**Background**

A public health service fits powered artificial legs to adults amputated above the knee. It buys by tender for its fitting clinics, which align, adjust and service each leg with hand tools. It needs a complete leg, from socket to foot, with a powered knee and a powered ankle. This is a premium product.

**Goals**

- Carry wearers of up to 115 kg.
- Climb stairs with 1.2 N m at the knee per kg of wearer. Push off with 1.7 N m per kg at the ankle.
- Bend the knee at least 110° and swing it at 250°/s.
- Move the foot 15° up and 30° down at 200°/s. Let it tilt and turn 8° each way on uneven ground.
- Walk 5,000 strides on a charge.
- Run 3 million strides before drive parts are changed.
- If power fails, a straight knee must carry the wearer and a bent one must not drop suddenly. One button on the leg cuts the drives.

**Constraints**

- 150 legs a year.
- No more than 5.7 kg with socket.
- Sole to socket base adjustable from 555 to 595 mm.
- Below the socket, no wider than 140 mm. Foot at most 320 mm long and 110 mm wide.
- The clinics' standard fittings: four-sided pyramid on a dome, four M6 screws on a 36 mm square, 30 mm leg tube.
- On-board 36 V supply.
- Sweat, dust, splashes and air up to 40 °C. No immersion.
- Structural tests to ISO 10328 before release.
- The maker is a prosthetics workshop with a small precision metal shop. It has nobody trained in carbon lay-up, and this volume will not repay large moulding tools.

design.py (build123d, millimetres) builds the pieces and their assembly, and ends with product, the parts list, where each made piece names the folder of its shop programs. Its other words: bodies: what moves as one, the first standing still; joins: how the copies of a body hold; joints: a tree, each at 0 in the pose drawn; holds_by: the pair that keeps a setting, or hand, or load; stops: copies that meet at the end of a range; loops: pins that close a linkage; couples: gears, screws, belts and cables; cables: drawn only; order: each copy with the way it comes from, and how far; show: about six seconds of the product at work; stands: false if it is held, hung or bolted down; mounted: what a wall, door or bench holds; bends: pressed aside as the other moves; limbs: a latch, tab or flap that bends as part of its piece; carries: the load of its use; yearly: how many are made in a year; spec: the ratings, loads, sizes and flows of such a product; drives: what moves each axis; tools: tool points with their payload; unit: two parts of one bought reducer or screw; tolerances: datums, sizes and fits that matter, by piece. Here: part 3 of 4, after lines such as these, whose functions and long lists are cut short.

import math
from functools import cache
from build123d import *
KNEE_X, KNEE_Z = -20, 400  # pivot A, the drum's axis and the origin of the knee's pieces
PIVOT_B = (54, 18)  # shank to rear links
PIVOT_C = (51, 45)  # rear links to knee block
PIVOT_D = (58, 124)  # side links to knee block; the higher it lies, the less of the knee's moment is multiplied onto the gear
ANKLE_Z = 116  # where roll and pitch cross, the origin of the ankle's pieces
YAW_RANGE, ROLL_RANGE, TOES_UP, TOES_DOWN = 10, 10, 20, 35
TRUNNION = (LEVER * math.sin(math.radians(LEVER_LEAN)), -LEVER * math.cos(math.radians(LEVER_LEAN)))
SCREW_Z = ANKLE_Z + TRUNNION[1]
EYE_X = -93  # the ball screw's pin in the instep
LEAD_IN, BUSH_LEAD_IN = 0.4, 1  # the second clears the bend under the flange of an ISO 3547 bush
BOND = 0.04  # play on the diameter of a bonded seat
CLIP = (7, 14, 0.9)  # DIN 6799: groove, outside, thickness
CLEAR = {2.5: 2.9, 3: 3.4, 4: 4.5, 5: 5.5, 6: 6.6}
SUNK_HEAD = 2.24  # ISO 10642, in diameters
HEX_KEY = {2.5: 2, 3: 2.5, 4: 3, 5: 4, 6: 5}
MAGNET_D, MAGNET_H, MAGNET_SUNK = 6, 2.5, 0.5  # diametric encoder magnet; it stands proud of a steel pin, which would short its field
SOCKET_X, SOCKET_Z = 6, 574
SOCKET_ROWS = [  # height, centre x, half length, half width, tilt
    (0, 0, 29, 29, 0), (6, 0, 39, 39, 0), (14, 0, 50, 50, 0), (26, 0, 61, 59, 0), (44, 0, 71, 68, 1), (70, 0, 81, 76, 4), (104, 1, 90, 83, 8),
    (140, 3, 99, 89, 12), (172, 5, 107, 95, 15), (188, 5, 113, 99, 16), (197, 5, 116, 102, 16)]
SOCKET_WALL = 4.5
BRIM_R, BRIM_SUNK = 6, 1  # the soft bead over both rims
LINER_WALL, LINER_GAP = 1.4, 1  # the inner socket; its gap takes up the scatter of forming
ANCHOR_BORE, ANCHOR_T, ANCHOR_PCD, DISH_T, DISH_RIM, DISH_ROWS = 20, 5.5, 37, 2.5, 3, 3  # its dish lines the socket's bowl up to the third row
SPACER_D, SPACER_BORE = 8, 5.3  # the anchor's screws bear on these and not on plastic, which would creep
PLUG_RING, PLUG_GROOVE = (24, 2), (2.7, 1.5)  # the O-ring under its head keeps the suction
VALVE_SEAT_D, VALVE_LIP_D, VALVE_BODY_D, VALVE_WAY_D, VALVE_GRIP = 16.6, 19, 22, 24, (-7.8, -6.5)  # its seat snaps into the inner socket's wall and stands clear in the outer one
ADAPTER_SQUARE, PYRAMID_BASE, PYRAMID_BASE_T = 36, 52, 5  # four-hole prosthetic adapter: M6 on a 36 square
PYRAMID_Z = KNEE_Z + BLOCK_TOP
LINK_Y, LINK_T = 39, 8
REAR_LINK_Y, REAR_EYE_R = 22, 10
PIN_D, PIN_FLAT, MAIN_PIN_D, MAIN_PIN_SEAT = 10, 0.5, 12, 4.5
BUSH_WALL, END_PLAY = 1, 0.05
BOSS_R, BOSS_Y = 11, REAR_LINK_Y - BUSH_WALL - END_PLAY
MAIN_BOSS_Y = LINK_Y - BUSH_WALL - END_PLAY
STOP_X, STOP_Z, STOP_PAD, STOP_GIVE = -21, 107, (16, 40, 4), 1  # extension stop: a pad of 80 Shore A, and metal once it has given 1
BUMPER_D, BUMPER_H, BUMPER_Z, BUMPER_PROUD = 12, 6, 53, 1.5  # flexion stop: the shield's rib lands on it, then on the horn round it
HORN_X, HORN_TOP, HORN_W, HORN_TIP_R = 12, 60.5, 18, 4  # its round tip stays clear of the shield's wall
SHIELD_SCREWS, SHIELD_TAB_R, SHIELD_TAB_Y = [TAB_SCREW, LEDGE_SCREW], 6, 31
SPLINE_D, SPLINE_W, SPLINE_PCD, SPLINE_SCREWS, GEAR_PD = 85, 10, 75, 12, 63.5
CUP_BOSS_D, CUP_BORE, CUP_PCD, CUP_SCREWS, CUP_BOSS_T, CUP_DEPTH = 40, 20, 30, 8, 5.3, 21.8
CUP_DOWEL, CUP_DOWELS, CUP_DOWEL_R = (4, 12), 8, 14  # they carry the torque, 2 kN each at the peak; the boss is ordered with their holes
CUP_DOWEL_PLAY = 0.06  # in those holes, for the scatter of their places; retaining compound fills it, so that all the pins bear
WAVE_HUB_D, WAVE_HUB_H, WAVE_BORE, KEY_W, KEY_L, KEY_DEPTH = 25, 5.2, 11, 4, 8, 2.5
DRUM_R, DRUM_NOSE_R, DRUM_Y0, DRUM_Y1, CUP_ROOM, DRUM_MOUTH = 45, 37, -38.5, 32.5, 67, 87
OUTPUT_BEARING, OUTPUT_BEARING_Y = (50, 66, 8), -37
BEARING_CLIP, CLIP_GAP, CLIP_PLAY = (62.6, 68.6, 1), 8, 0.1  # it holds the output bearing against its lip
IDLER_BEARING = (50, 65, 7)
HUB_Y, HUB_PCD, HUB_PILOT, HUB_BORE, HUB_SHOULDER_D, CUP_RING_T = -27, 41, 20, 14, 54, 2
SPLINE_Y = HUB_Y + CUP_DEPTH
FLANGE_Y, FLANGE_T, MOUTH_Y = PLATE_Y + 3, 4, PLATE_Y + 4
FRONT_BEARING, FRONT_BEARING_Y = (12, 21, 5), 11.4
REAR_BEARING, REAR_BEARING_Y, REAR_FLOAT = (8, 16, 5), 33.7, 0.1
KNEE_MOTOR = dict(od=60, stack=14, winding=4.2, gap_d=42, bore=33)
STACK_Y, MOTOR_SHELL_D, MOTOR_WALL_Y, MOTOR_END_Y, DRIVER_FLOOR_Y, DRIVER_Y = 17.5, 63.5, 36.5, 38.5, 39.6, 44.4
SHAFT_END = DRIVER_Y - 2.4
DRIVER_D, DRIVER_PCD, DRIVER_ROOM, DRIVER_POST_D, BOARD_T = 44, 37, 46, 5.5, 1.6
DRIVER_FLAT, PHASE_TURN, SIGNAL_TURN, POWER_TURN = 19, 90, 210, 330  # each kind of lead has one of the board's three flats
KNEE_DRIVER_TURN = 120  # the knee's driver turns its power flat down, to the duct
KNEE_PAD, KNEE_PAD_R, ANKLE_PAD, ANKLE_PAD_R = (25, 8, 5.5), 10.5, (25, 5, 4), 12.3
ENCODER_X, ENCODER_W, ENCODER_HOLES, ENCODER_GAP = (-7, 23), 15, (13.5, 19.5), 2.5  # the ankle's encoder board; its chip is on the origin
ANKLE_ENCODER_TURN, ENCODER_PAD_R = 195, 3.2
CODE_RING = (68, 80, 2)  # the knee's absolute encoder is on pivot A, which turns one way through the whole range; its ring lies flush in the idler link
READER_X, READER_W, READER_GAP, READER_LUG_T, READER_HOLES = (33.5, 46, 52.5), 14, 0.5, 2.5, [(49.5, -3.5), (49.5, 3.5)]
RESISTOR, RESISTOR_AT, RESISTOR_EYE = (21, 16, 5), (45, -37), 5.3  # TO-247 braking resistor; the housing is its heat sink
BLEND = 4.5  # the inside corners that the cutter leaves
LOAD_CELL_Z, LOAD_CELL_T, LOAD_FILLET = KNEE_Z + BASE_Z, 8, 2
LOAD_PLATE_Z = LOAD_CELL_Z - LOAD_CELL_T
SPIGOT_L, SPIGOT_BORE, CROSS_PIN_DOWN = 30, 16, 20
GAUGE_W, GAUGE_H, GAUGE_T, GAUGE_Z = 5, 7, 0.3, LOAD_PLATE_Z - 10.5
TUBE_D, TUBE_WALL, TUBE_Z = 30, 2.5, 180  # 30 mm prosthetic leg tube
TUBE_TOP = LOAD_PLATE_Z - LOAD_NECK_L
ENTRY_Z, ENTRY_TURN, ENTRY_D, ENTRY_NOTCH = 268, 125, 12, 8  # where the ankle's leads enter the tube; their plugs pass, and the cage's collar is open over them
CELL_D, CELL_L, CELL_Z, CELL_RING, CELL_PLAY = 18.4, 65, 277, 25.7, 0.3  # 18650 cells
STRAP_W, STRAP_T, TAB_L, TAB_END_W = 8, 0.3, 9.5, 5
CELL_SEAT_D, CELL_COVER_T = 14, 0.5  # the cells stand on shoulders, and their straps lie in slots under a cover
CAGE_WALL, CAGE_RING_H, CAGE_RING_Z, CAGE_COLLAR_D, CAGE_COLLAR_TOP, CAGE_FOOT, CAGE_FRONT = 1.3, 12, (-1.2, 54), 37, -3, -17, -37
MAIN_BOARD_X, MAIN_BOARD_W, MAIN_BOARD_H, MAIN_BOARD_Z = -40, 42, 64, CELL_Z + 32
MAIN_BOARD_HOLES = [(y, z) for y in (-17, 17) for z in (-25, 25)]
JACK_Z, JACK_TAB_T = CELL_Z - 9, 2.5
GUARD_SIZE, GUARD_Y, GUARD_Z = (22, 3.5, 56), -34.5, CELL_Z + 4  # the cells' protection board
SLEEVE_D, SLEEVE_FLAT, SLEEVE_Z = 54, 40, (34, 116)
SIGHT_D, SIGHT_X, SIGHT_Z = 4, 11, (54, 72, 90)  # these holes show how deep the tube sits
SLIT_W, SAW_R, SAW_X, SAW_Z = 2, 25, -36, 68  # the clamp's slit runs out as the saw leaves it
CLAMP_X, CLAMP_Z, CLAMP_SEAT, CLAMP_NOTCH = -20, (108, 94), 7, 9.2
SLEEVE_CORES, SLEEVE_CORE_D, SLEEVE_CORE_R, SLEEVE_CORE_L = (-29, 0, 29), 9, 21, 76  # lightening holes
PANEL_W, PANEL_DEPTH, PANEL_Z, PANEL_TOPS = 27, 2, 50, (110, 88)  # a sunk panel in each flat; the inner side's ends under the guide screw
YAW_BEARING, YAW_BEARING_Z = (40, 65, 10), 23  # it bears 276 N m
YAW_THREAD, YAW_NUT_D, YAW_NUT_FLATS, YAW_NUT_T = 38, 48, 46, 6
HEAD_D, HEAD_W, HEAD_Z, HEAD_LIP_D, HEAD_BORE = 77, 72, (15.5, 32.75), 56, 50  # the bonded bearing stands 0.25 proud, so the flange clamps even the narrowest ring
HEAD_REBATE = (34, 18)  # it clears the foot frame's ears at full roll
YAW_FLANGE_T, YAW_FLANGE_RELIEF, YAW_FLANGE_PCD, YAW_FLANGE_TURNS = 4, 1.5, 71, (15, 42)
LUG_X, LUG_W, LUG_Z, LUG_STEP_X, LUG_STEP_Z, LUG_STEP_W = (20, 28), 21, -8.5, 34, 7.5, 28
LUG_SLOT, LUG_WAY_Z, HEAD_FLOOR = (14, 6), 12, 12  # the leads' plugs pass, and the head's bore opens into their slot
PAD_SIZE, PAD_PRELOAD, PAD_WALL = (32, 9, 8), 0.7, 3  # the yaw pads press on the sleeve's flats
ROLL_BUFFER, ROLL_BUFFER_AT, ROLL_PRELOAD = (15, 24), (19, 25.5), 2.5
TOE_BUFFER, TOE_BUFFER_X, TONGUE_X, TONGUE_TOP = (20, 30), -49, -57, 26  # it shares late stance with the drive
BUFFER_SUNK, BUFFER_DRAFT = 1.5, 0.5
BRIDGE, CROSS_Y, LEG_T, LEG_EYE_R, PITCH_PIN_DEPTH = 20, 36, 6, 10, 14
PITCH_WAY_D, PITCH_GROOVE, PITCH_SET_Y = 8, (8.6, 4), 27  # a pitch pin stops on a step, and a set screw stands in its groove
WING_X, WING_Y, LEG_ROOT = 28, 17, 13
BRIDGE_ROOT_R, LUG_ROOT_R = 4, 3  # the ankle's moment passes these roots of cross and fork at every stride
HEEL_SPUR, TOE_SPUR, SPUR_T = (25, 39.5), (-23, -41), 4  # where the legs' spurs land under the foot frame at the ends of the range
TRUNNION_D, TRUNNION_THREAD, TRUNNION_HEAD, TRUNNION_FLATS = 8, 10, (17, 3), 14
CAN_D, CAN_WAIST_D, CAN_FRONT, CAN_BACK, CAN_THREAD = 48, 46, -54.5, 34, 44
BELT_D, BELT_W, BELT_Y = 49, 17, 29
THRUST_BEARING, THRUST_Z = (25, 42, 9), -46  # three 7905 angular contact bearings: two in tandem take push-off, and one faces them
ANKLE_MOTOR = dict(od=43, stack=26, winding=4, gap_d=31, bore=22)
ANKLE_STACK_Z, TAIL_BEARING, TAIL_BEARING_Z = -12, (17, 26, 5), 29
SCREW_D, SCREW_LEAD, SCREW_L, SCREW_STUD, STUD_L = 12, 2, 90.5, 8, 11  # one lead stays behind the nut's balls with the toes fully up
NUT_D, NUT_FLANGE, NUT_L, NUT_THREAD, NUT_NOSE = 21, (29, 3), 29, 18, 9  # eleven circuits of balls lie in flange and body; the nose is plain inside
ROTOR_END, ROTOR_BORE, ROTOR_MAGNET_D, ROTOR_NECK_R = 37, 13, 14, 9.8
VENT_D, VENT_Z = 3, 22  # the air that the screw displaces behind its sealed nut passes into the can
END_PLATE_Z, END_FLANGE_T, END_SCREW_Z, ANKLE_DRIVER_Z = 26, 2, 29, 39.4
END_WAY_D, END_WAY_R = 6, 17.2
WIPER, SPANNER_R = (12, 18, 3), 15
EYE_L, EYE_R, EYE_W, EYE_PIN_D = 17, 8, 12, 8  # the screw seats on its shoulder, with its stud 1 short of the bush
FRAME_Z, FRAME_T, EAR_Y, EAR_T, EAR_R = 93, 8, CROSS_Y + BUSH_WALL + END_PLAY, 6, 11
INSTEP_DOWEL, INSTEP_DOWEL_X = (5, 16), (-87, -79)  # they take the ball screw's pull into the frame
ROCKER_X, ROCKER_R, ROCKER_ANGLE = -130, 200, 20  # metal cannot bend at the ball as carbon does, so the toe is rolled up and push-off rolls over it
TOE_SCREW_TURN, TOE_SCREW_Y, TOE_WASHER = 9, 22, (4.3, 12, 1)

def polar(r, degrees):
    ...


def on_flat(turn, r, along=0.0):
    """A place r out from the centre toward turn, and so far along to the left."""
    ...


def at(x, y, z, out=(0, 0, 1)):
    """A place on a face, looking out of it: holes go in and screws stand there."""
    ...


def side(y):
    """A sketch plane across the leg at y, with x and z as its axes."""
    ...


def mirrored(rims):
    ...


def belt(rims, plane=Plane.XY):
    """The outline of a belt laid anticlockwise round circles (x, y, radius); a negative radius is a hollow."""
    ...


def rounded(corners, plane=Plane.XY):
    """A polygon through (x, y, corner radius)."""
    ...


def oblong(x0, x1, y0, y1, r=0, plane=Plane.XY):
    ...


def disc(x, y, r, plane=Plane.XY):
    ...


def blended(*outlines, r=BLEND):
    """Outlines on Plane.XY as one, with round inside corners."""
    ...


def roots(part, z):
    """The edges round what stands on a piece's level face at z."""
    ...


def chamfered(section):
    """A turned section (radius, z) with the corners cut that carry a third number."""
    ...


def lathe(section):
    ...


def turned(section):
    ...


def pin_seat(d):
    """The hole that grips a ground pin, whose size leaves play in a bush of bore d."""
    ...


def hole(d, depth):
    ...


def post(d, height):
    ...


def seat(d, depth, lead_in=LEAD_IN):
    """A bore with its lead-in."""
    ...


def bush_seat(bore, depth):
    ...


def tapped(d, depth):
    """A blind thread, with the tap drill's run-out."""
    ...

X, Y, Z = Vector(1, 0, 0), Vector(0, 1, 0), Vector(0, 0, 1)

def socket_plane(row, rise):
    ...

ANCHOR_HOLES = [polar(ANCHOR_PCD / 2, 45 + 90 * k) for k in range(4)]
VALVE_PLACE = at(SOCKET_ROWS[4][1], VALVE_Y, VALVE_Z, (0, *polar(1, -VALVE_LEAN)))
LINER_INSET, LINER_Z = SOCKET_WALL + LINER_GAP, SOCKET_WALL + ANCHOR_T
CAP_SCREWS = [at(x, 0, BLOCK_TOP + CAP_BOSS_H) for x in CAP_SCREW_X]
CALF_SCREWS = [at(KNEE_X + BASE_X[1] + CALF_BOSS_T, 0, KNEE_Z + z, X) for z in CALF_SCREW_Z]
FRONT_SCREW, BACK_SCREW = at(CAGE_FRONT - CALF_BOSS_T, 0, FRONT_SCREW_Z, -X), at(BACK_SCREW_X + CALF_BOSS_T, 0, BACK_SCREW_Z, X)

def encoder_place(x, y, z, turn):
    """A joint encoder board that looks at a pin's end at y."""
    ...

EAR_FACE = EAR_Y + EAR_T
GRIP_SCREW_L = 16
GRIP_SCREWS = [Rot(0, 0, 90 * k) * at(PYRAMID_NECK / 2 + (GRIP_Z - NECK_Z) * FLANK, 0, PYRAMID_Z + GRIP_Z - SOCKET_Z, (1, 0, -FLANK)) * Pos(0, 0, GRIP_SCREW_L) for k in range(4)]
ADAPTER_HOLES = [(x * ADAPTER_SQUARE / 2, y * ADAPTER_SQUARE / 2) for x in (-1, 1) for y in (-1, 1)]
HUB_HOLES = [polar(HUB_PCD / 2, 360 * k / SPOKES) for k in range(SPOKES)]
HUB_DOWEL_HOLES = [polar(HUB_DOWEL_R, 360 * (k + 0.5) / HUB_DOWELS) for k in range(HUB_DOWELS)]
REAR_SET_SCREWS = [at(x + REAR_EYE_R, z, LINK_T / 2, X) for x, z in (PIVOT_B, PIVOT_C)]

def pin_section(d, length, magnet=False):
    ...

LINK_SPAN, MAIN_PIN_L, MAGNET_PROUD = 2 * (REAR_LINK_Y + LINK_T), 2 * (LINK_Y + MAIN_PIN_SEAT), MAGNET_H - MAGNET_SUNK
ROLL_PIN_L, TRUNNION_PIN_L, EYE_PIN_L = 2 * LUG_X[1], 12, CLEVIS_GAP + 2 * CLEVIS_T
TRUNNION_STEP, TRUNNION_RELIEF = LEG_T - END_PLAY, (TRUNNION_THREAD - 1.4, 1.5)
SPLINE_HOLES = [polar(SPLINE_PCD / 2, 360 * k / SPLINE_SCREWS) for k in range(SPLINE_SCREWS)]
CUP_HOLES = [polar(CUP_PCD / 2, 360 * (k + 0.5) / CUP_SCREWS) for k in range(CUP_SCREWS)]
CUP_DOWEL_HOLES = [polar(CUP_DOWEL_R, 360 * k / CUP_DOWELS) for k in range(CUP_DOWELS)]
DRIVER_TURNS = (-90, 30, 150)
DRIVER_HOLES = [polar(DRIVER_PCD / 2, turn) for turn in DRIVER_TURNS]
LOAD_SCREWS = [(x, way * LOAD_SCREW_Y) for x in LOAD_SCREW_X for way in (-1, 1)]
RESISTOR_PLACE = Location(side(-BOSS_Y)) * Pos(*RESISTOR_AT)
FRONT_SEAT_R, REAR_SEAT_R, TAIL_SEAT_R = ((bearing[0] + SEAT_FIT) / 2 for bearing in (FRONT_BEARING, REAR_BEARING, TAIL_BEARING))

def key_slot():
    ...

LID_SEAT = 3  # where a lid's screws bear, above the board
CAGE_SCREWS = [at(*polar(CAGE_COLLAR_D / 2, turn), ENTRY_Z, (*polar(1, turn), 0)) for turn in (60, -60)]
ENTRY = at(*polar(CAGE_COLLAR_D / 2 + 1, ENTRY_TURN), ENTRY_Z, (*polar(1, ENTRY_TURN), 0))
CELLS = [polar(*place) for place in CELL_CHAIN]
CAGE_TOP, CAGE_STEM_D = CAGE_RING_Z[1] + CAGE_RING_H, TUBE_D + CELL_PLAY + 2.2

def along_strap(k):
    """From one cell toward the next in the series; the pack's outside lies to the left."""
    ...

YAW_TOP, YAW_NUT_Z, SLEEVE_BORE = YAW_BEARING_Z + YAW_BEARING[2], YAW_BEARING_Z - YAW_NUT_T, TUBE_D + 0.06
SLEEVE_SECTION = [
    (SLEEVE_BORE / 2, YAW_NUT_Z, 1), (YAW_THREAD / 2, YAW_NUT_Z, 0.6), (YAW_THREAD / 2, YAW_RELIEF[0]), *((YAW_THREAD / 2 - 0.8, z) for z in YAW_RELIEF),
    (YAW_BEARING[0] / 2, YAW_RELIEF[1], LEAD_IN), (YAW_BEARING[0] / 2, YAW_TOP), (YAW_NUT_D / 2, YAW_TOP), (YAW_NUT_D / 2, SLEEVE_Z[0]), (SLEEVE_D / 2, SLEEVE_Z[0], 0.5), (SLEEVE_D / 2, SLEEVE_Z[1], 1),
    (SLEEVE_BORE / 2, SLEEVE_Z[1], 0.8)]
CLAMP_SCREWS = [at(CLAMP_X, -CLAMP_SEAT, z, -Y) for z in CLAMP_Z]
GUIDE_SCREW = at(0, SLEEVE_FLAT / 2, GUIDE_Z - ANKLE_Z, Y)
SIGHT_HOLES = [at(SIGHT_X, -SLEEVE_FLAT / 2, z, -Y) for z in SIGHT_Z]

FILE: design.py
def make_tube_sleeve():
    with BuildPart() as sleeve:
        revolve(lathe(SLEEVE_SECTION), Axis.Z)
        for way in (-1, 1):
            extrude(oblong(-SLEEVE_D, SLEEVE_D, *SLEEVE_Z, 0, side(way * SLEEVE_FLAT / 2)), SLEEVE_D, dir=Y * way, mode=Mode.SUBTRACT)
        for way, top in zip((-1, 1), PANEL_TOPS):
            extrude(oblong(-PANEL_W / 2, PANEL_W / 2, PANEL_Z, top, BLEND, side(way * SLEEVE_FLAT / 2)), PANEL_DEPTH, dir=-Y * way, mode=Mode.SUBTRACT)
        extrude(belt([(SAW_X, SAW_Z, SAW_R), (SAW_X, SLEEVE_Z[1] + SAW_R, SAW_R)], Plane.XZ), SLIT_W / 2, both=True, mode=Mode.SUBTRACT)
        with Locations(*CLAMP_SCREWS):
            hole(CLEAR[5], CLAMP_SEAT)
            hole(5, SLEEVE_D)
        for z in CLAMP_Z:
            extrude(belt([(CLAMP_X, z, CLAMP_NOTCH / 2), (-SLEEVE_D, z, CLAMP_NOTCH / 2)], side(-CLAMP_SEAT)), SLEEVE_FLAT, dir=-Y, mode=Mode.SUBTRACT)
        with Locations(GUIDE_SCREW):
            hole(4, SLEEVE_FLAT / 2)
        with Locations(*SIGHT_HOLES):
            hole(SIGHT_D, SLEEVE_FLAT)
        with Locations(*((*polar(SLEEVE_CORE_R, turn), SLEEVE_Z[1]) for turn in SLEEVE_CORES)):
            hole(SLEEVE_CORE_D, SLEEVE_CORE_L)
    return sleeve.part


YAW_NUT_SECTION = [(YAW_THREAD / 2, 0), (YAW_NUT_D / 2, 0, LEAD_IN), (YAW_NUT_D / 2, YAW_NUT_T, LEAD_IN), (YAW_THREAD / 2, YAW_NUT_T)]


def make_yaw_nut():  # it is torqued on the bench, before the bearing goes into the fork
    with BuildPart() as nut:
        revolve(lathe(YAW_NUT_SECTION), Axis.Z)
        Box(YAW_NUT_FLATS, 2 * YAW_NUT_D, 3 * YAW_NUT_T, mode=Mode.INTERSECT)  # spanner flats
    return nut.part


YAW_FLANGE_HOLES = [polar(YAW_FLANGE_PCD / 2, end + way * turn) for end in (0, 180) for way in (-1, 1) for turn in YAW_FLANGE_TURNS]
YAW_FLANGE_TOP, PAD_Y = YAW_TOP + YAW_FLANGE_T, SLEEVE_FLAT / 2 - PAD_PRELOAD + PAD_SIZE[1]


def flatted(d, across, turn=0):
    with BuildSketch() as outline:
        Circle(d / 2)
        Rectangle(2 * d, across, rotation=turn, mode=Mode.INTERSECT)
    return outline.sketch


def lug_slot(inset=0.0):
    with BuildSketch(Plane.YZ.offset(LUG_X[0])) as slot:
        with Locations((0, LUG_WAY_Z)):
            SlotOverall(LUG_SLOT[0] - 2 * inset, LUG_SLOT[1] - 2 * inset)
    return slot.sketch


def make_ankle_fork():
    head, low, half = flatted(HEAD_D, HEAD_W), Pos(0, 0, HEAD_Z[0]), TOE_BUFFER[0] / 2 + 1
    with BuildPart() as fork:
        extrude(low * head, HEAD_Z[1] - HEAD_Z[0], dir=Z)
        extrude(low * blended(head, oblong(TONGUE_X, 0, -half, half, 6)), TONGUE_TOP - HEAD_Z[0], dir=Z)
        for way in (-1, 1):
            extrude(oblong(way * LUG_X[0], way * LUG_X[1], -LUG_W / 2, LUG_W / 2, 2, Plane.XY.offset(LUG_Z)), HEAD_Z[0] - LUG_Z, dir=Z)
            extrude(oblong(way * LUG_X[0], way * LUG_STEP_X, -LUG_STEP_W / 2, LUG_STEP_W / 2, 2, Plane.XY.offset(LUG_STEP_Z)), HEAD_Z[0] - LUG_STEP_Z, dir=Z)
            extrude(oblong(-HEAD_D, HEAD_D, way * HEAD_REBATE[0], way * HEAD_D), HEAD_REBATE[1], dir=Z, mode=Mode.SUBTRACT)
        fillet(roots(fork.part, HEAD_Z[0]), LUG_ROOT_R)
        with Locations((0, 0, HEAD_Z[1])):
            seat(YAW_BEARING[1] + BOND, HEAD_Z[1] - YAW_BEARING_Z)
            hole(HEAD_LIP_D, HEAD_Z[1] - YAW_BEARING_Z + 1)
            hole(HEAD_BORE, HEAD_Z[1] - HEAD_FLOOR)
            with Locations(*YAW_FLANGE_HOLES):
                tapped(3, 9)
        with Locations(at(LUG_X[1], 0, 0, X)):
            seat(pin_seat(PIN_D), 2 * LUG_X[1])
        extrude(lug_slot(), LUG_STEP_X + LUG_ROOT_R - LUG_X[0], dir=X, mode=Mode.SUBTRACT)
    return fork.part


def make_yaw_flange():  # it clamps the bearing, backs the pads, and its window stops the sleeve's flats
    with BuildSketch() as window:
        for way in (-1, 1):
            Rectangle(2 * SLEEVE_D, SLEEVE_FLAT, rotation=way * YAW_RANGE)
        Circle(SLEEVE_D / 2 + 0.5, mode=Mode.INTERSECT)
        fillet([corner for corner in window.vertices() if abs(corner.Y) > SLEEVE_FLAT / 2 + 1], BLEND)
    with BuildPart() as flange:
        extrude(Pos(0, 0, YAW_TOP) * flatted(HEAD_D, HEAD_W), YAW_FLANGE_T, dir=Z)
        extrude(window.sketch, YAW_FLANGE_TOP, dir=Z, mode=Mode.SUBTRACT)
        for way in (-1, 1):
            extrude(oblong(-PAD_SIZE[0] / 2, PAD_SIZE[0] / 2, way * PAD_Y, way * (PAD_Y + PAD_WALL), 1, Plane.XY.offset(YAW_FLANGE_TOP)), PAD_SIZE[2], dir=Z)
        with Locations(at(0, 0, YAW_TOP, -Z)):
            hole(HEAD_LIP_D, YAW_FLANGE_RELIEF)
        with Locations(*((x, y, YAW_FLANGE_TOP) for x, y in YAW_FLANGE_HOLES)):
            hole(CLEAR[3], YAW_FLANGE_T)
    return flange.part


def make_yaw_pad():
    with BuildPart() as pad:
        Box(*PAD_SIZE, align=(Align.CENTER, Align.CENTER, Align.MIN))
    return pad.part


ROLL_BOSS_X = LUG_X[0] - BUSH_WALL - END_PLAY
ROLL_BUFFER_Z = HEAD_Z[0] + ROLL_PRELOAD - ROLL_BUFFER[1]
ROLL_BUFFERS = [(x * ROLL_BUFFER_AT[0], y * ROLL_BUFFER_AT[1]) for y in (-1, 1) for x in (-1, 1)]

WING_TOP = ROLL_BUFFER_Z + BUFFER_SUNK


def buffer(d, height):
    with BuildPart() as rubber:
        extrude(disc(0, 0, d / 2), height, taper=BUFFER_DRAFT)
    return rubber.part


def make_roll_buffer():
    return buffer(*ROLL_BUFFER)


def make_toe_buffer():
    return buffer(*TOE_BUFFER)


def spur(ends, pitch):
    """Root, tip and the tip's lower corner of a spur that lies flat under the foot frame at that pitch."""
    (root, tip), under = ends, FRAME_Z - ANKLE_Z
    return [tuple(Vector(x, z).rotate(Axis.Z, -pitch)) for x, z in ((root, under), (tip, under), (tip, under - SPUR_T))]


def roll_stop(way):
    """The underside of the fork's head at the end of the roll toward that side."""
    return Plane(Rot(-way * ROLL_RANGE, 0, 0)).offset(HEAD_Z[0])


def make_ankle_cross():
    half = BRIDGE / 2
    leg = belt([(-LEG_ROOT, 1 - half, 0), *spur(TOE_SPUR, -TOES_DOWN), (*TRUNNION, LEG_EYE_R), *spur(HEEL_SPUR, TOES_UP)[::-1], (LEG_ROOT, 1 - half, 0)])
    wing = [(ROLL_BOSS_X, WING_Y, BLEND), (WING_X, WING_Y, 4), (WING_X, CROSS_Y, 8)]
    rear = mirrored(wing) + wing
    with BuildPart() as cross:
        extrude(blended(oblong(-half, half, -CROSS_Y, CROSS_Y), oblong(-ROLL_BOSS_X, ROLL_BOSS_X, -half, half, 1)), half, both=True)
        extrude(oblong(-WING_X, WING_X, -CROSS_Y - BRIDGE, CROSS_Y + BRIDGE, 0, Plane.XY.offset(-half)), half + WING_TOP, dir=Z)  # the wings, before they get their outline
        fillet(roots(cross.part, WING_TOP), BRIDGE_ROOT_R)
        extrude(rounded(rear + [(-x, -y, r) for x, y, r in rear]), half, both=True, mode=Mode.INTERSECT)
        for way in (-1, 1):
            extrude(side(way * CROSS_Y) * blended(leg, oblong(-ROLL_BOSS_X, ROLL_BOSS_X, -half, WING_TOP)), TRUNNION_STEP, dir=-Y * way)
            split(bisect_by=roll_stop(way), keep=Keep.BOTTOM)
            with Locations(at(way * ROLL_BOSS_X, 0, 0, X * way)):
                bush_seat(PIN_D, ROLL_BOSS_X)
            with Locations(at(0, way * CROSS_Y, 0, Y * way)):
                seat(pin_seat(PIN_D), PITCH_PIN_DEPTH)
                hole(PITCH_WAY_D, CROSS_Y)
            with Locations((0, way * PITCH_SET_Y, half)):
                hole(4, half)
            with Locations(at(TRUNNION[0], way * CROSS_Y, TRUNNION[1], Y * way)):
                hole(TRUNNION_THREAD, LEG_T)
        with Locations(*((x, y, WING_TOP + BRIDGE_ROOT_R) for x, y in ROLL_BUFFERS)):
            hole(ROLL_BUFFER[0] + 0.1, BRIDGE_ROOT_R + BUFFER_SUNK)
    return cross.part


# ---- the actuator's round pieces have z along the screw, toward the heel, and y down
THRUST_END, STATOR_BORE, BELT_CORNER = THRUST_Z + 3 * THRUST_BEARING[2], ANKLE_MOTOR["od"] + BOND, math.ceil(2 * math.hypot(BELT_Y, BELT_W / 2)) / 2
CAN_SECTION = [  # as turned; the belt is then milled down to two bosses
    (CAN_THREAD / 2, CAN_FRONT), (CAN_D / 2, CAN_FRONT, 1), (CAN_D / 2, THRUST_Z + 3), (CAN_WAIST_D / 2, THRUST_Z + 3), (CAN_WAIST_D / 2, -BELT_W / 2), (BELT_CORNER, -BELT_W / 2), (BELT_CORNER, BELT_W / 2),
    (CAN_WAIST_D / 2, BELT_W / 2), (CAN_WAIST_D / 2, CAN_BACK), (STATOR_BORE / 2, CAN_BACK, LEAD_IN), (STATOR_BORE / 2, ANKLE_STACK_Z), (21, ANKLE_STACK_Z), (21, THRUST_END + 2), (19, THRUST_END + 2),
    (19, THRUST_END), (THRUST_BEARING[1] / 2, THRUST_END), (THRUST_BEARING[1] / 2, THRUST_Z, 0.5), (CAN_THREAD / 2 + 0.2, THRUST_Z), (CAN_THREAD / 2 + 0.2, THRUST_Z - 2), (CAN_THREAD / 2, THRUST_Z - 2)]
END_SCREWS = [at(*polar(CAN_WAIST_D / 2, turn), END_SCREW_Z, (*polar(1, turn), 0)) for turn in DRIVER_TURNS]


def make_actuator_can():
    boss = [(0, 0, BELT_D / 2), (BELT_Y, -BELT_W / 2, 0), (BELT_Y, BELT_W / 2, 0)]
    with BuildPart() as can:
        revolve(lathe(CAN_SECTION), Axis.Z)
        extrude(belt(boss + [(-x, -y, r) for x, y, r in boss]), 2 * CAN_D, both=True, mode=Mode.INTERSECT)
        with Locations(at(BELT_Y, 0, 0, X), at(-BELT_Y, 0, 0, -X)):
            bush_seat(TRUNNION_D, 5.5)
        with Locations(*END_SCREWS):
            hole(CLEAR[3], 4)
    return can.part


FRONT_CAP_SECTION = [
    (WIPER[1] / 2, CAN_FRONT, LEAD_IN), (CAN_THREAD / 2, CAN_FRONT, 0.7), (CAN_THREAD / 2, THRUST_Z - 2, 0.7), (20.8, THRUST_Z - 2), (20.8, THRUST_Z), (19, THRUST_Z), (19, THRUST_Z - 4),
    (SCREW_D / 2 + 0.75, THRUST_Z - 4), (SCREW_D / 2 + 0.75, CAN_FRONT + WIPER[2]), (WIPER[1] / 2, CAN_FRONT + WIPER[2])]


def make_actuator_cap():
    with BuildPart() as cap:
        revolve(lathe(FRONT_CAP_SECTION), Axis.Z)
        with Locations(*(at(x, 0, CAN_FRONT, -Z) for x in (-SPANNER_R, SPANNER_R))):  # for a pin spanner
            hole(4, 3)
    return cap.part


NUT_STEP, ANKLE_ROTOR_Z = THRUST_Z + NUT_L + 0.5, ANKLE_STACK_Z - 1
ROTOR_SHAFT_SECTION = [
    (NUT_D / 2 + 0.01, THRUST_Z + 0.2, 0.3), (THRUST_BEARING[0] / 2, THRUST_Z + 0.2, LEAD_IN), (THRUST_BEARING[0] / 2, THRUST_END), (NUT_FLANGE[0] / 2, THRUST_END), (NUT_FLANGE[0] / 2, THRUST_END + 2),
    (12.5, THRUST_END + 2), (12.5, ANKLE_ROTOR_Z), (ANKLE_MOTOR["bore"] / 2 - BOND / 2, ANKLE_ROTOR_Z), (ANKLE_MOTOR["bore"] / 2 - BOND / 2, 5, 0.5), (ROTOR_NECK_R, 5), (ROTOR_NECK_R, TAIL_BEARING_Z),
    (TAIL_SEAT_R, TAIL_BEARING_Z), (TAIL_SEAT_R, ROTOR_END, LEAD_IN), (ROTOR_MAGNET_D / 2 + BOND / 2, ROTOR_END), (ROTOR_MAGNET_D / 2 + BOND / 2, ROTOR_END - MAGNET_H),
    (ROTOR_BORE / 2, ROTOR_END - MAGNET_H), (ROTOR_BORE / 2, NUT_STEP + NUT_NOSE + 2), (NUT_THREAD / 2 + 0.2, NUT_STEP + NUT_NOSE + 2), (NUT_THREAD / 2 + 0.2, NUT_STEP + NUT_NOSE),
    (NUT_THREAD / 2, NUT_STEP + NUT_NOSE), (NUT_THREAD / 2, NUT_STEP), (NUT_D / 2 + 0.01, NUT_STEP)]
VENT = at(ROTOR_NECK_R, 0, VENT_Z, X)


def make_rotor_shaft():
    with BuildPart() as shaft:
        revolve(lathe(ROTOR_SHAFT_SECTION), Axis.Z)
        with Locations(VENT):
            hole(VENT_D, 2 * ROTOR_NECK_R)
    return shaft.part


END_FACE = CAN_BACK + END_FLANGE_T
END_WAY = (*polar(END_WAY_R, PHASE_TURN), END_FACE)  # the motor's cores pass before they are soldered into their driver
END_PLATE_SECTION = [
    (TAIL_BEARING[1] / 2 + BOND / 2, END_PLATE_Z, LEAD_IN), (ANKLE_MOTOR["od"] / 2, END_PLATE_Z, 0.6), (ANKLE_MOTOR["od"] / 2, CAN_BACK), (CAN_D / 2, CAN_BACK), (CAN_D / 2, END_FACE),
    (TAIL_BEARING[1] / 2 - 2, END_FACE), (TAIL_BEARING[1] / 2 - 2, TAIL_BEARING_Z + TAIL_BEARING[2]), (TAIL_BEARING[1] / 2 + BOND / 2, TAIL_BEARING_Z + TAIL_BEARING[2])]


def make_end_plate():
    with BuildPart() as plate:
        revolve(lathe(END_PLATE_SECTION), Axis.Z)
        with Locations(*((x, y, END_FACE) for x, y in DRIVER_HOLES)):
            post(DRIVER_POST_D, ANKLE_DRIVER_Z - END_FACE)
            with Locations((0, 0, ANKLE_DRIVER_Z - END_FACE)):
                tapped(2.5, 6.5)
        with Locations(END_WAY):
            hole(END_WAY_D, END_FACE - END_PLATE_Z)
        with Locations(*(place * Pos(0, 0, (ANKLE_MOTOR["od"] - CAN_WAIST_D) / 2) for place in END_SCREWS)):
            tapped(3, 5.5)
    return plate.part


def make_screw_eye():
    with BuildPart() as eye:
        extrude(belt([(0, 0, EYE_R), (EYE_L, -EYE_R, 0), (EYE_L, EYE_R, 0)], Plane.XZ), EYE_W / 2, both=True)
        with Locations(at(0, EYE_W / 2, 0, Y)):
            seat(EYE_PIN_D + 2 * BUSH_WALL, EYE_W)
        with Locations(at(EYE_L, 0, 0, X)):
            hole(SCREW_STUD, EYE_L)
    return eye.part


# ================================================================ bought parts
def ring(bore, outer, height, edge=0.0):
    cut = (edge,) if edge else ()
    return turned([(bore / 2, 0), (outer / 2, 0, *cut), (outer / 2, height, *cut), (bore / 2, height)])


def hex_socket(key, top, depth):
    with BuildSketch(Plane.XY.offset(top)) as sketch:
        RegularPolygon(key / 2, 6, major_radius=False)
    extrude(sketch.sketch, -depth, mode=Mode.SUBTRACT)


def screw(standard, d, length):
    """ISO 4762 cap, ISO 7380 button, ISO 10642 countersunk, pan-head tapping or ISO 4026 set screw."""
    tip = [(0, -length), (d / 2, -length, 0.1 * d)]
    cap = {2.5: 4.5, 3: 5.5, 4: 7, 5: 8.5}.get(d, 1.6 * d)
    button = {2.5: 4.7, 3: 5.7, 4: 7.6, 5: 9.5, 6: 10.5}.get(d, 1.9 * d)
    with BuildPart() as part:
        if standard == "ISO4762":
            revolve(lathe([*tip, (d / 2, 0), (cap / 2, 0), (cap / 2, d, 0.09 * d), (0, d)]), Axis.Z)
            hex_socket(HEX_KEY[d], d, 0.55 * d)
        elif standard == "ISO10642":
            revolve(lathe([*tip, (d / 2, (1 - SUNK_HEAD) * d / 2), (SUNK_HEAD * d / 2, 0), (0, 0)]), Axis.Z)
            hex_socket(HEX_KEY[d] - 1, 0, 0.44 * d)
        elif standard == "ISO4026":
            revolve(lathe([*tip, (d / 2, 0), (0, 0)]), Axis.Z)
            hex_socket(d / 2, 0, min(0.58 * d, 0.4 * length))
        else:
            high = 0.55 * d if standard != "TAPPING" else 0.8 * d
            with BuildSketch(Plane.XZ):
                with BuildLine():
                    Polyline((0.38 * d, high), (0, high), *chamfered([*tip, (d / 2, 0), (button / 2, 0), (button / 2, 0.08 * d)]))
                    RadiusArc((button / 2, 0.08 * d), (0.38 * d, high), -1.1 * d)
                make_face()
            revolve(axis=Axis.Z)
            hex_socket(0.6 * d, high, 0.35 * d)
    return part.part


def dowel(d, length):
    return turned(pin_section(d, length))


def flanged_bush(bore, length, flange):
    outer = bore / 2 + BUSH_WALL
    return turned([(bore / 2, BUSH_WALL - length), (outer, BUSH_WALL - length, 0.3), (outer, 0), (flange / 2, 0), (flange / 2, BUSH_WALL), (bore / 2, BUSH_WALL, 0.4)])


def bearing_rings(size, share=0.32):
    """Inner and outer ring; the row of balls or rollers is drawn as a ridge on the inner one."""
    bore, outer, wide = size
    split_r, mid, ball = (bore + share * (outer - bore)) / 2, wide / 2, 0.22 * min(wide, (outer - bore) / 2)
    inner = [(bore / 2, 0, 0.3), (split_r, 0), (split_r, mid - ball), (split_r + ball, mid), (split_r, mid + ball), (split_r, wide), (bore / 2, wide, 0.3)]
    split_r += 0.05
    return turned(inner), turned([(split_r, 0), (outer / 2, 0, 0.3), (outer / 2, wide, 0.3), (split_r, wide), (split_r, mid + ball), (split_r + ball, mid), (split_r, mid - ball)])


def frameless_motor(od, stack, winding, gap_d, bore):
    """Stator and rotor; the stack stands on z = 0."""
    low, high = gap_d / 2 + 1.3, od / 2 - 2
    with BuildPart() as stator:
        revolve(lathe([(gap_d / 2, 0), (low, 0), (low, -winding, 1), (high, -winding, 1), (high, 0), (od / 2, 0), (od / 2, stack), (high, stack),
                       (high, stack + winding, 1), (low, stack + winding, 1), (low, stack), (gap_d / 2, stack)]), Axis.Z)
        with Locations((0, 0, -winding), (0, 0, stack + winding)):
            with PolarLocations((low + high) / 2, 12):
                Box(high - low + 2, 0.9, 1.5 * winding, mode=Mode.SUBTRACT)  # between the coils
    with BuildPart() as rotor:
        revolve(oblong(bore / 2, gap_d / 2 - 0.6, -1, stack + 1, 0, Plane.XZ), Axis.Z)
        with PolarLocations(gap_d / 2, 14):
            Box(4.5, 0.5, 4 * stack, mode=Mode.SUBTRACT)  # between the magnets
    return stator.part, rotor.part


def strain_wave():
    """Circular spline, flexspline and wave generator; the fine teeth are drawn as smooth faces."""
    r, wall, low, boss = 0.4965 * GEAR_PD, 0.75, -CUP_DEPTH, CUP_BOSS_D / 2
    with BuildPart() as spline:
        add(ring(1.002 * GEAR_PD, SPLINE_D, SPLINE_W, 0.8))
        with Locations(*((x, y, SPLINE_W) for x, y in SPLINE_HOLES)):
            hole(CLEAR[4], SPLINE_W)
    with BuildPart() as cup:
        revolve(lathe([(CUP_BORE / 2, low), (boss, low), (boss, low + wall / 2), (r - wall / 2, low + wall / 2, 2.6), (r - wall / 2, -wall), (r, 0), (r, SPLINE_W), (r - 1.5 * wall, SPLINE_W),
                       (r - 1.5 * wall, low + 1.5 * wall, 2.2), (boss, low + 1.5 * wall), (boss, low + CUP_BOSS_T), (CUP_BORE / 2, low + CUP_BOSS_T)]), Axis.Z)
        with Locations(*((x, y, low + CUP_BOSS_T) for x, y in CUP_HOLES)):
            hole(CLEAR[4], CUP_BOSS_T)
        with Locations(*((x, y, low + CUP_BOSS_T) for x, y in CUP_DOWEL_HOLES)):
            hole(CUP_DOWEL[0] + CUP_DOWEL_PLAY, CUP_BOSS_T)
    with BuildPart() as generator:
        top, race, ball = SPLINE_W - 0.3, 0.41 * GEAR_PD, 0.07 * GEAR_PD
        revolve(lathe([(WAVE_BORE / 2, 0), (0.475 * GEAR_PD, 0), (0.475 * GEAR_PD, top), (race + 0.4 * ball, top), (race + 0.4 * ball, top / 2), (race - 0.4 * ball, top / 2), (race - 0.4 * ball, top),
                       (WAVE_HUB_D / 2, top), (WAVE_HUB_D / 2, SPLINE_W + WAVE_HUB_H), (WAVE_BORE / 2, SPLINE_W + WAVE_HUB_H)]), Axis.Z)
        with Locations((0, 0, top / 2)):
            with PolarLocations(race, 23):
                Sphere(ball / 2)
        extrude(oblong(-KEY_W / 2, KEY_W / 2, 0, WAVE_BORE / 2 + 1.8), 20, dir=Z, mode=Mode.SUBTRACT)
    return spline.part, cup.part, generator.part


def parallel_key():
    with BuildPart() as key:
        extrude(key_slot(), KEY_W, dir=Y)
    return key.part


def ball_screw():
    """The screw with a stud on its front end, and the nut with a flange and a threaded nose."""
    shaft = turned([(0, -STUD_L), (SCREW_STUD / 2, -STUD_L, 0.7), (SCREW_STUD / 2, 0), (SCREW_D / 2, 0), (SCREW_D / 2, SCREW_L, 0.8), (0, SCREW_L)])
    (flange, thick), end = NUT_FLANGE, NUT_L + NUT_NOSE
    return shaft, turned([(SCREW_D / 2, -thick), (flange / 2, -thick), (flange / 2, 0), (NUT_D / 2, 0), (NUT_D / 2, NUT_L), (NUT_THREAD / 2, NUT_L), (NUT_THREAD / 2, end, 0.6),
                          (ROTOR_BORE / 2, end), (ROTOR_BORE / 2, NUT_L), (SCREW_D / 2, NUT_L)])


def pin_clip():
    with BuildPart() as clip:
        add(ring(*CLIP))
        Box(CLIP[1], 0.85 * CLIP[0], CLIP[1], align=(Align.MIN, Align.CENTER, Align.CENTER), mode=Mode.SUBTRACT)
    return clip.part


def bearing_clip():
    with BuildPart() as clip:
        add(ring(*BEARING_CLIP))
        Box(BEARING_CLIP[1], CLIP_GAP, BEARING_CLIP[1], align=(Align.MIN, Align.CENTER, Align.CENTER), mode=Mode.SUBTRACT)
    return clip.part


def brim_trim():
    """A round bead whose slot grips both sockets' rims."""
    walls, under = LINER_INSET + LINER_WALL, SOCKET_ROWS[-1][0] - SOCKET_ROWS[-2][0]

    def hoop(down, inset):
        row = [top + (low - top) * down / under for top, low in zip(SOCKET_ROWS[-1], SOCKET_ROWS[-2])]
        with BuildSketch(socket_plane(row, 0)) as section:
            Ellipse(row[2] - inset, row[3] - inset)
        return section.sketch

    with BuildPart() as trim:
        for way, mode in ((-1, Mode.ADD), (1, Mode.SUBTRACT)):
            loft([hoop(BRIM_SUNK - z, walls / 2 + way * r) for r, z in (polar(BRIM_R, turn) for turn in (-45, -15, 15, 45, 75))], mode=mode)
        with BuildPart(mode=Mode.SUBTRACT):
            for inset, mode in ((-BOND, Mode.ADD), (walls, Mode.SUBTRACT)):
                loft([hoop(BRIM_R, inset), hoop(0, inset)], mode=mode)
    return trim.part


def strain_gauge():
    with BuildPart() as gauge:
        add(ring(TUBE_D, TUBE_D + 2 * GAUGE_T, GAUGE_H))
        extrude(oblong(0, TUBE_D, -GAUGE_W / 2, GAUGE_W / 2), GAUGE_H, dir=Z, mode=Mode.INTERSECT)
    return gauge.part


def braking_resistor():
    long, wide, thick = RESISTOR
    with BuildPart() as resistor:
        extrude(oblong(RESISTOR_EYE - long, RESISTOR_EYE, -wide / 2, wide / 2, 0.5), thick, dir=Z)
        with Locations((0, 0, thick)):
            hole(CLEAR[3], thick)
    return resistor.part


def fork_grommet():
    with BuildPart() as sleeve:
        extrude(lug_slot(), LUG_STEP_X - LUG_X[0], dir=X)
        extrude(lug_slot(0.7), LUG_STEP_X - LUG_X[0], dir=X, mode=Mode.SUBTRACT)
    return sleeve.part


def jack_cap():
    return turned([(1.2, -2), (2.85, -2, 0.4), (2.85, 2), (5.5, 2), (5.5, 4, 0.8), (0, 4), (0, 1), (1.2, 1)])


def slab(size):
    with BuildPart() as part:
        Box(*size, align=(Align.CENTER, Align.CENTER, Align.MIN))
    return part.part


def thermal_pad(size, r, gap):
    """As it lies squeezed in the gap under a driver."""
    return Pos(*on_flat(PHASE_TURN, r), -gap) * slab((*size[:2], gap))


def cell():
    return turned([(0, 0), (CELL_D / 2, 0, 0.4), (CELL_D / 2, CELL_L - 1.2, 0.4), (3.3, CELL_L - 1.2), (3.3, CELL_L), (0, CELL_L)])


def suction_valve():
    (inner, outer), lip, body = VALVE_GRIP, VALVE_LIP_D / 2, VALVE_BODY_D / 2
    return turned([(1.5, inner - 2), (lip, inner - 2, 1.5), (lip, inner), (VALVE_SEAT_D / 2, inner), (VALVE_SEAT_D / 2, outer), (body, outer, 1.5), (body, 3, 1.5), (5, 3), (5, 5, 0.5), (1.5, 5)])


def o_ring(bore, cord):
    with BuildPart() as rubber:
        Torus((bore + cord) / 2, cord / 2)
    return rubber.part


def code_reader():
    inner, step, outer = READER_X
    with BuildPart() as reader:
        extrude(oblong(inner, outer, -READER_W / 2, READER_W / 2, 1.5), READER_LUG_T, dir=Z)
        extrude(oblong(inner, step, -READER_W / 2, READER_W / 2, 1.5), LINK_Y - READER_GAP - DRUM_Y1, dir=Z)
        with Locations(*((x, y, READER_LUG_T) for x, y in READER_HOLES)):
            hole(2.7, READER_LUG_T)
    return reader.part


def charge_jack():
    return turned([(0, -13), (3.25, -13), (3.25, -8), (4, -8), (4, 0), (5, 0), (5, 2, 0.4), (2.85, 2), (2.85, -7), (1, -7), (1, 0), (0, 0)])


def grommet(d, length):
    """A rubber sleeve that lines a cable's hole, drawn as it is squeezed there."""
    return turned([(d / 2 - 0.7, -length, 0.2), (d / 2, -length, 0.3), (d / 2, 0), (d / 2 - 0.7, 0, 0.2)])


def jack_nut():
    with BuildPart() as nut:
        with BuildSketch():
            RegularPolygon(6.5, 6, major_radius=False)
            Circle(4, mode=Mode.SUBTRACT)
        extrude(amount=4)
    return nut.part


# ================================================================ places
SOCKET, PYRAMID = Pos(SOCKET_X, 0, SOCKET_Z), Pos(SOCKET_X, 0, PYRAMID_Z)
KNEE, ANKLE = Pos(KNEE_X, 0, KNEE_Z), Pos(0, 0, ANKLE_Z)
DRUM = KNEE * Rot(-90, 0, 0)
CAN = Location(Plane((TRUNNION[0], 0, SCREW_Z), x_dir=-Y, z_dir=X))
MAIN_BOARD = Location(Plane((MAIN_BOARD_X, 0, MAIN_BOARD_Z), x_dir=-Y, z_dir=-X))
KNEE_LID = DRUM * Pos(0, 0, DRIVER_Y + BOARD_T)
KNEE_DRIVER, ANKLE_DRIVER = DRUM * Pos(0, 0, DRIVER_Y) * Rot(0, 0, KNEE_DRIVER_TURN), CAN * Pos(0, 0, ANKLE_DRIVER_Z)
READER, PLUG = DRUM * Pos(0, 0, DRUM_Y1), SOCKET * Pos(0, 0, LINER_Z + LINER_WALL)
ANKLE_ENCODER = encoder_place(0, EAR_FACE, ANKLE_Z, ANKLE_ENCODER_TURN)
SIDES, TOE_SAG = (-1, 1), TOE_WASHER[1] ** 2 / (8 * ROCKER_R)  # a toe washer spans the rocker's curve


def lying(y):
    """Where a link lies that has its z = 0 on y."""
    return KNEE * Location(side(y))


def across(pivot, y, way=1):
    return KNEE * at(pivot[0], y, pivot[1], Y * way)


def strap_place(k):
    return Pos(0, 0, CELL_Z + CELL_L if k % 2 else CELL_Z - STRAP_T) * along_strap(k)


if __name__ == "__main__":
    pieces = {name[5:]: make() for name, make in list(globals().items()) if name.startswith("make_") and make.__module__ == __name__}
    spline, flexspline, wave_generator = strain_wave()
    knee_stator, knee_rotor = frameless_motor(**KNEE_MOTOR)
    ankle_stator, ankle_rotor = frameless_motor(**ANKLE_MOTOR)
    ball_shaft, ball_nut = ball_screw()
    output_rings, idler_rings, front_rings, rear_rings = (bearing_rings(size) for size in (OUTPUT_BEARING, IDLER_BEARING, FRONT_BEARING, REAR_BEARING))
    yaw_rings, thrust_rings, tail_rings = bearing_rings(YAW_BEARING, 0.46), bearing_rings(THRUST_BEARING), bearing_rings(TAIL_BEARING)
    link_bush, main_bush, ear_bush, trunnion_bush = flanged_bush(PIN_D, 12, 18), flanged_bush(MAIN_PIN_D, 12, 20), flanged_bush(PIN_D, 7, 18), flanged_bush(TRUNNION_D, 5.5, 15)
    magnet, one_cell, toe_washer = dowel(MAGNET_D, MAGNET_H), cell(), ring(*TOE_WASHER)
    clip, gauge, spacer, cup_dowel, instep_dowel = pin_clip(), strain_gauge(), ring(SPACER_BORE, SPACER_D, SOCKET_WALL), dowel(*CUP_DOWEL), dowel(*INSTEP_DOWEL)
    bolt = cache(screw)

    assembly = Compound(children=[
        SOCKET * pieces["socket"],  # Socket-1
        SOCKET * pieces["inner_socket"],  # Inner socket-1
        PLUG * pieces["socket_plug"],  # Socket plug-1
        PLUG * Pos(0, 0, PLUG_GROOVE[1] / 2) * o_ring(*PLUG_RING),  # Plug seal-1
        SOCKET * brim_trim(),  # Brim trim-1
        SOCKET * VALVE_PLACE * suction_valve(),  # Suction valve-1
        SOCKET * Pos(0, 0, SOCKET_WALL) * pieces["socket_anchor"],  # Socket anchor-1
        *[SOCKET * Pos(x, y) * spacer for x, y in ANCHOR_HOLES],  # Anchor spacer
        *[SOCKET * Pos(x, y, SOCKET_WALL + ANCHOR_T) * bolt("ISO10642", 5, 20) for x, y in ANCHOR_HOLES],  # Anchor screw
        SOCKET * pieces["socket_connector"],  # Socket connector-1
        *[SOCKET * place * bolt("ISO4026", 8, GRIP_SCREW_L) for place in GRIP_SCREWS],  # Alignment screw
        PYRAMID * pieces["pyramid"],  # Pyramid-1
        *[PYRAMID * Pos(x, y, PYRAMID_BASE_T) * bolt("ISO10642", 6, 16) for x, y in ADAPTER_HOLES],  # Pyramid screw
        KNEE * pieces["knee_block"],  # Knee block-1
        KNEE * pieces["knee_cap"],  # Knee cap-1
        *[KNEE * place * bolt("ISO7380", 4, 10) for place in CAP_SCREWS + [Pos(-KNEE_X, 0, -KNEE_Z) * place for place in CALF_SCREWS]],  # Cover screw
        KNEE * Pos(STOP_X, 0, STOP_Z) * pieces["extension_pad"],  # Extension pad-1
        KNEE * at(HORN_X - BUMPER_PROUD, 0, BUMPER_Z, X) * pieces["bumper"],  # Bumper-1
        *[across(PIVOT_D, way * MAIN_BOSS_Y, way) * main_bush for way in SIDES],  # Main bush
        *[across(pivot, way * BOSS_Y, way) * link_bush for pivot in (PIVOT_C, PIVOT_B) for way in SIDES],  # Pivot bush

        lying(-LINK_Y) * pieces["drive_link"],  # Drive link-1
        lying(LINK_Y) * pieces["idler_link"],  # Idler link-1
        across(PIVOT_D, -MAIN_PIN_L / 2) * pieces["main_pin"],  # Main pin-1
        *[across(PIVOT_D, way * (LINK_Y + LINK_T), way) * bolt("ISO7380", 5, 12) for way in SIDES],  # Pin screw
        KNEE * pieces["knee_shield"],  # Knee shield-1
        *[across(place, way * (LINK_Y + LINK_T), way) * bolt("ISO7380", 4, 16) for way in SIDES for place in SHIELD_SCREWS],  # Shield screw
        *[across(place, -LINK_Y - LINK_T, -1) * bolt("ISO10642", 5, 16) for place in HUB_HOLES],  # Hub screw
        *[across(place, -LINK_Y - CUP_DOWEL[1] / 2) * cup_dowel for place in HUB_DOWEL_HOLES],  # Hub dowel
        DRUM * Pos(0, 0, LINK_Y) * ring(*CODE_RING),  # Knee encoder ring-1
        *[lying(y) * pieces["rear_link"] for y in (-REAR_LINK_Y, REAR_LINK_Y + LINK_T)],  # Rear link
        *[KNEE * Pos(x, -LINK_SPAN / 2, z) * Rot(-90, 0, 0) * pieces["link_pin"] for x, z in (PIVOT_B, PIVOT_C)],  # Link pin
        *[lying(y) * place * Pos(0, 0, -PIN_FLAT) * bolt("ISO4026", 4, 5) for y in (-REAR_LINK_Y, REAR_LINK_Y + LINK_T) for place in REAR_SET_SCREWS],  # Link set screw

        KNEE * pieces["knee_housing"],  # Knee housing-1
        DRUM * Pos(0, 0, OUTPUT_BEARING_Y) * output_rings[0],  # Output bearing inner-1
        DRUM * Pos(0, 0, OUTPUT_BEARING_Y) * output_rings[1],  # Output bearing outer-1
        DRUM * Pos(0, 0, OUTPUT_BEARING_Y + OUTPUT_BEARING[2]) * bearing_clip(),  # Bearing clip-1
        DRUM * Pos(0, 0, -LINK_Y) * pieces["hub_spacer"],  # Hub spacer-1
        DRUM * pieces["output_hub"],  # Output hub-1
        DRUM * Pos(0, 0, SPLINE_Y) * flexspline,  # Flexspline-1
        DRUM * Pos(0, 0, SPLINE_Y) * spline,  # Circular spline-1
        DRUM * Pos(0, 0, SPLINE_Y) * wave_generator,  # Wave generator-1
        DRUM * Pos(0, 0, HUB_Y + CUP_BOSS_T) * pieces["cup_ring"],  # Cup ring-1
        *[DRUM * Pos(x, y, HUB_Y + CUP_BOSS_T + CUP_RING_T) * bolt("ISO4762", 4, 16) for x, y in CUP_HOLES],  # Cup screw
        *[DRUM * Pos(x, y, HUB_Y + CUP_BOSS_T - CUP_DOWEL[1] - 0.2) * cup_dowel for x, y in CUP_DOWEL_HOLES],  # Cup dowel
        DRUM * pieces["motor_shaft"],  # Motor shaft-1
        DRUM * parallel_key(),  # Shaft key-1
        DRUM * Pos(0, 0, SPLINE_Y - 1.2) * ring(5.3, 15, 1.2),  # Shaft washer-1
        DRUM * at(0, 0, SPLINE_Y - 1.2, -Z) * bolt("ISO4762", 4, 10),  # Shaft screw-1
        DRUM * Pos(0, 0, STACK_Y) * knee_rotor,  # Knee rotor-1
        DRUM * Pos(0, 0, STACK_Y) * knee_stator,  # Knee stator-1
        DRUM * Pos(0, 0, SHAFT_END - MAGNET_H) * magnet,  # Encoder magnet-1
        DRUM * pieces["bearing_plate"],  # Bearing plate-1
        DRUM * Pos(0, 0, FRONT_BEARING_Y) * front_rings[0],  # Front bearing inner-1
        DRUM * Pos(0, 0, FRONT_BEARING_Y) * front_rings[1],  # Front bearing outer-1
        DRUM * Pos(0, 0, REAR_BEARING_Y) * rear_rings[0],  # Rear bearing inner-1
        DRUM * Pos(0, 0, REAR_BEARING_Y) * rear_rings[1],  # Rear bearing outer-1
        DRUM * pieces["motor_housing"],  # Motor housing-1
        *[DRUM * Pos(x, y, FLANGE_Y + FLANGE_T) * bolt("ISO4762", 4, 25) for x, y in SPLINE_HOLES],  # Spline screw
        DRUM * Pos(0, 0, LINK_Y) * idler_rings[0],  # Idler bearing inner-1
        DRUM * Pos(0, 0, LINK_Y) * idler_rings[1],  # Idler bearing outer-1
        *[place * pieces["driver_board"] for place in (KNEE_DRIVER, ANKLE_DRIVER)],  # Driver board

        KNEE_DRIVER * thermal_pad(KNEE_PAD, KNEE_PAD_R, DRIVER_Y - DRIVER_FLOOR_Y),  # Knee thermal pad-1
        KNEE_LID * pieces["knee_lid"],  # Knee lid-1
        *[place * Pos(x, y, BOARD_T + LID_SEAT) * bolt("ISO4762", 2.5, 10) for place in (KNEE_DRIVER, ANKLE_DRIVER) for x, y in DRIVER_HOLES],  # Driver screw
        READER * code_reader(),  # Knee encoder reader-1
        *[READER * Pos(x, y, READER_LUG_T) * bolt("ISO7380", 2.5, 8) for x, y in READER_HOLES],  # Encoder screw
        ANKLE_ENCODER * pieces["encoder_board"],  # Encoder board-1
        *[ANKLE_ENCODER * at(x, 0, 0, -Z) * bolt("ISO7380", 2.5, 8) for x in ENCODER_HOLES],  # Encoder screw
        KNEE * RESISTOR_PLACE * braking_resistor(),  # Braking resistor-1
        KNEE * RESISTOR_PLACE * Pos(0, 0, RESISTOR[2]) * bolt("ISO7380", 3, 10),  # Resistor screw-1

        Pos(0, 0, LOAD_CELL_Z) * pieces["load_cell"],  # Load cell-1
        *[Pos(0, 0, GAUGE_Z) * Rot(0, 0, turn) * gauge for turn in (180, 0)],  # Strain gauge
        *[at(KNEE_X + x, y, LOAD_PLATE_Z, -Z) * bolt("ISO10642", 5, 16) for x, y in LOAD_SCREWS],  # Load cell screw
        Pos(0, 0, TUBE_Z) * pieces["leg_tube"],  # Leg tube-1
        at(0, -14, TUBE_TOP - CROSS_PIN_DOWN, Y) * dowel(4, 28),  # Tube pin-1
        Pos(0, 0, CELL_Z) * pieces["cell_cage"],  # Cell cage-1
        *[(at(x, y, CELL_Z + CELL_L, -Z) if k % 2 else Pos(x, y, CELL_Z)) * one_cell for k, (x, y) in enumerate(CELLS)],  # Cell
        *[strap_place(k) * pieces["cell_strap"] for k in range(len(CELLS) - 1)],  # Cell strap
        *[Pos(*CELLS[k], CELL_Z + CELL_L) * pieces["pack_tab"] for k in (0, -1)],  # Pack tab
        *[Pos(0, 0, CELL_Z + z) * half * pieces["cell_cover"] for z in (CAGE_RING_Z[0] - CELL_COVER_T, CAGE_TOP) for half in (Pos(), Pos(0, 0, CELL_COVER_T) * Rot(180, 0, 0))],  # Cell cover
        Pos(0, GUARD_Y - GUARD_SIZE[1] / 2, GUARD_Z) * slab(GUARD_SIZE),  # Cell guard-1
        *[place * bolt("ISO7380", 2.5, 6) for place in CAGE_SCREWS],  # Cage screw
        MAIN_BOARD * pieces["main_board"],  # Main board-1
        *[MAIN_BOARD * Pos(x, y, BOARD_T) * bolt("TAPPING", 2.2, 6.5) for x, y in MAIN_BOARD_HOLES],  # Board screw
        at(CAGE_FRONT, 0, JACK_Z, -X) * charge_jack(),  # Charging jack-1
        Pos(CAGE_FRONT + JACK_TAB_T, 0, JACK_Z) * Rot(0, 90, 90) * jack_nut(),  # Jack nut-1
        at(CAGE_FRONT, 0, JACK_Z, -X) * jack_cap(),  # Jack cap-1
        ENTRY * Pos(0, 0, -1) * grommet(ENTRY_D, 7),  # Tube grommet-1
        pieces["calf_front"],  # Calf front-1
        pieces["calf_back"],  # Calf back-1
        *[place * bolt("TAPPING", 2.9, 9.5) for place in (FRONT_SCREW, BACK_SCREW)],  # Calf screw
        pieces["power_key"],  # Power key-1

        ANKLE * pieces["tube_sleeve"],  # Tube sleeve-1
        *[ANKLE * place * bolt("ISO4762", 5, 20) for place in CLAMP_SCREWS],  # Clamp screw
        ANKLE * GUIDE_SCREW * bolt("ISO7380", 4, 6),  # Guide screw-1
        ANKLE * Pos(0, 0, YAW_BEARING_Z) * yaw_rings[0],  # Yaw bearing inner-1
        ANKLE * Pos(0, 0, YAW_BEARING_Z) * yaw_rings[1],  # Yaw bearing outer-1
        ANKLE * Pos(0, 0, YAW_NUT_Z) * pieces["yaw_nut"],  # Yaw nut-1
        ANKLE * pieces["yaw_flange"],  # Yaw flange-1
        *[ANKLE * Pos(x, y, YAW_FLANGE_TOP) * bolt("ISO4762", 3, 12) for x, y in YAW_FLANGE_HOLES],  # Flange screw
        ANKLE * pieces["ankle_fork"],  # Ankle fork-1
        *[ANKLE * Pos(0, way * (PAD_Y - PAD_SIZE[1] / 2), YAW_FLANGE_TOP) * pieces["yaw_pad"] for way in SIDES],  # Yaw pad
        ANKLE * fork_grommet(),  # Fork grommet-1
        ANKLE * at(ROLL_PIN_L / 2, 0, 0, -X) * pieces["roll_pin"],  # Roll pin-1
        ANKLE * Pos(-ROLL_PIN_L / 2, 0, 0) * Rot(0, -90, 0) * clip,  # Pin clip-1
        ANKLE * pieces["ankle_cross"],  # Ankle cross-1
        *[ANKLE * at(way * ROLL_BOSS_X, 0, 0, X * way) * link_bush for way in SIDES],  # Pivot bush
        *[ANKLE * Pos(x, y, ROLL_BUFFER_Z) * pieces["roll_buffer"] for x, y in ROLL_BUFFERS],  # Roll buffer
        *[ANKLE * at(0, way * (CROSS_Y - PITCH_PIN_DEPTH), 0, Y * way) * pieces["pitch_pin"] for way in SIDES],  # Pitch pin
        *[ANKLE * Pos(0, way * PITCH_SET_Y, PITCH_GROOVE[0] / 2 + 5) * bolt("ISO4026", 4, 5) for way in SIDES],  # Pitch set screw
        ANKLE * at(0, EAR_FACE - MAGNET_H, 0, Y) * magnet,  # Encoder magnet-2
        *[at(TRUNNION[0], way * CROSS_Y, SCREW_Z, -Y * way) * pieces["trunnion_pin"] for way in SIDES],  # Trunnion pin

        CAN * pieces["actuator_can"],  # Actuator can-1
        *[CAN * at(way * BELT_Y, 0, 0, X * way) * trunnion_bush for way in SIDES],  # Trunnion bush
        CAN * Pos(0, 0, ANKLE_STACK_Z) * ankle_stator,  # Ankle stator-1
        CAN * Pos(0, 0, ANKLE_STACK_Z) * ankle_rotor,  # Ankle rotor-1
        CAN * pieces["rotor_shaft"],  # Rotor shaft-1
        *[CAN * Pos(0, 0, THRUST_Z + k * THRUST_BEARING[2]) * thrust_rings[0] for k in range(3)],  # Thrust bearing inner
        *[CAN * Pos(0, 0, THRUST_Z + k * THRUST_BEARING[2]) * thrust_rings[1] for k in range(3)],  # Thrust bearing outer
        CAN * Pos(0, 0, TAIL_BEARING_Z) * tail_rings[0],  # Tail bearing inner-1
        CAN * Pos(0, 0, TAIL_BEARING_Z) * tail_rings[1],  # Tail bearing outer-1
        CAN * Pos(0, 0, ROTOR_END - MAGNET_H) * dowel(ROTOR_MAGNET_D, MAGNET_H),  # Rotor magnet-1
        CAN * Pos(0, 0, THRUST_Z) * ball_nut,  # Ball nut-1
        at(EYE_X + EYE_L, 0, SCREW_Z, X) * ball_shaft,  # Ball screw-1
        CAN * pieces["actuator_cap"],  # Actuator cap-1
        CAN * Pos(0, 0, CAN_FRONT) * ring(*WIPER),  # Screw wiper-1
        CAN * pieces["end_plate"],  # End plate-1
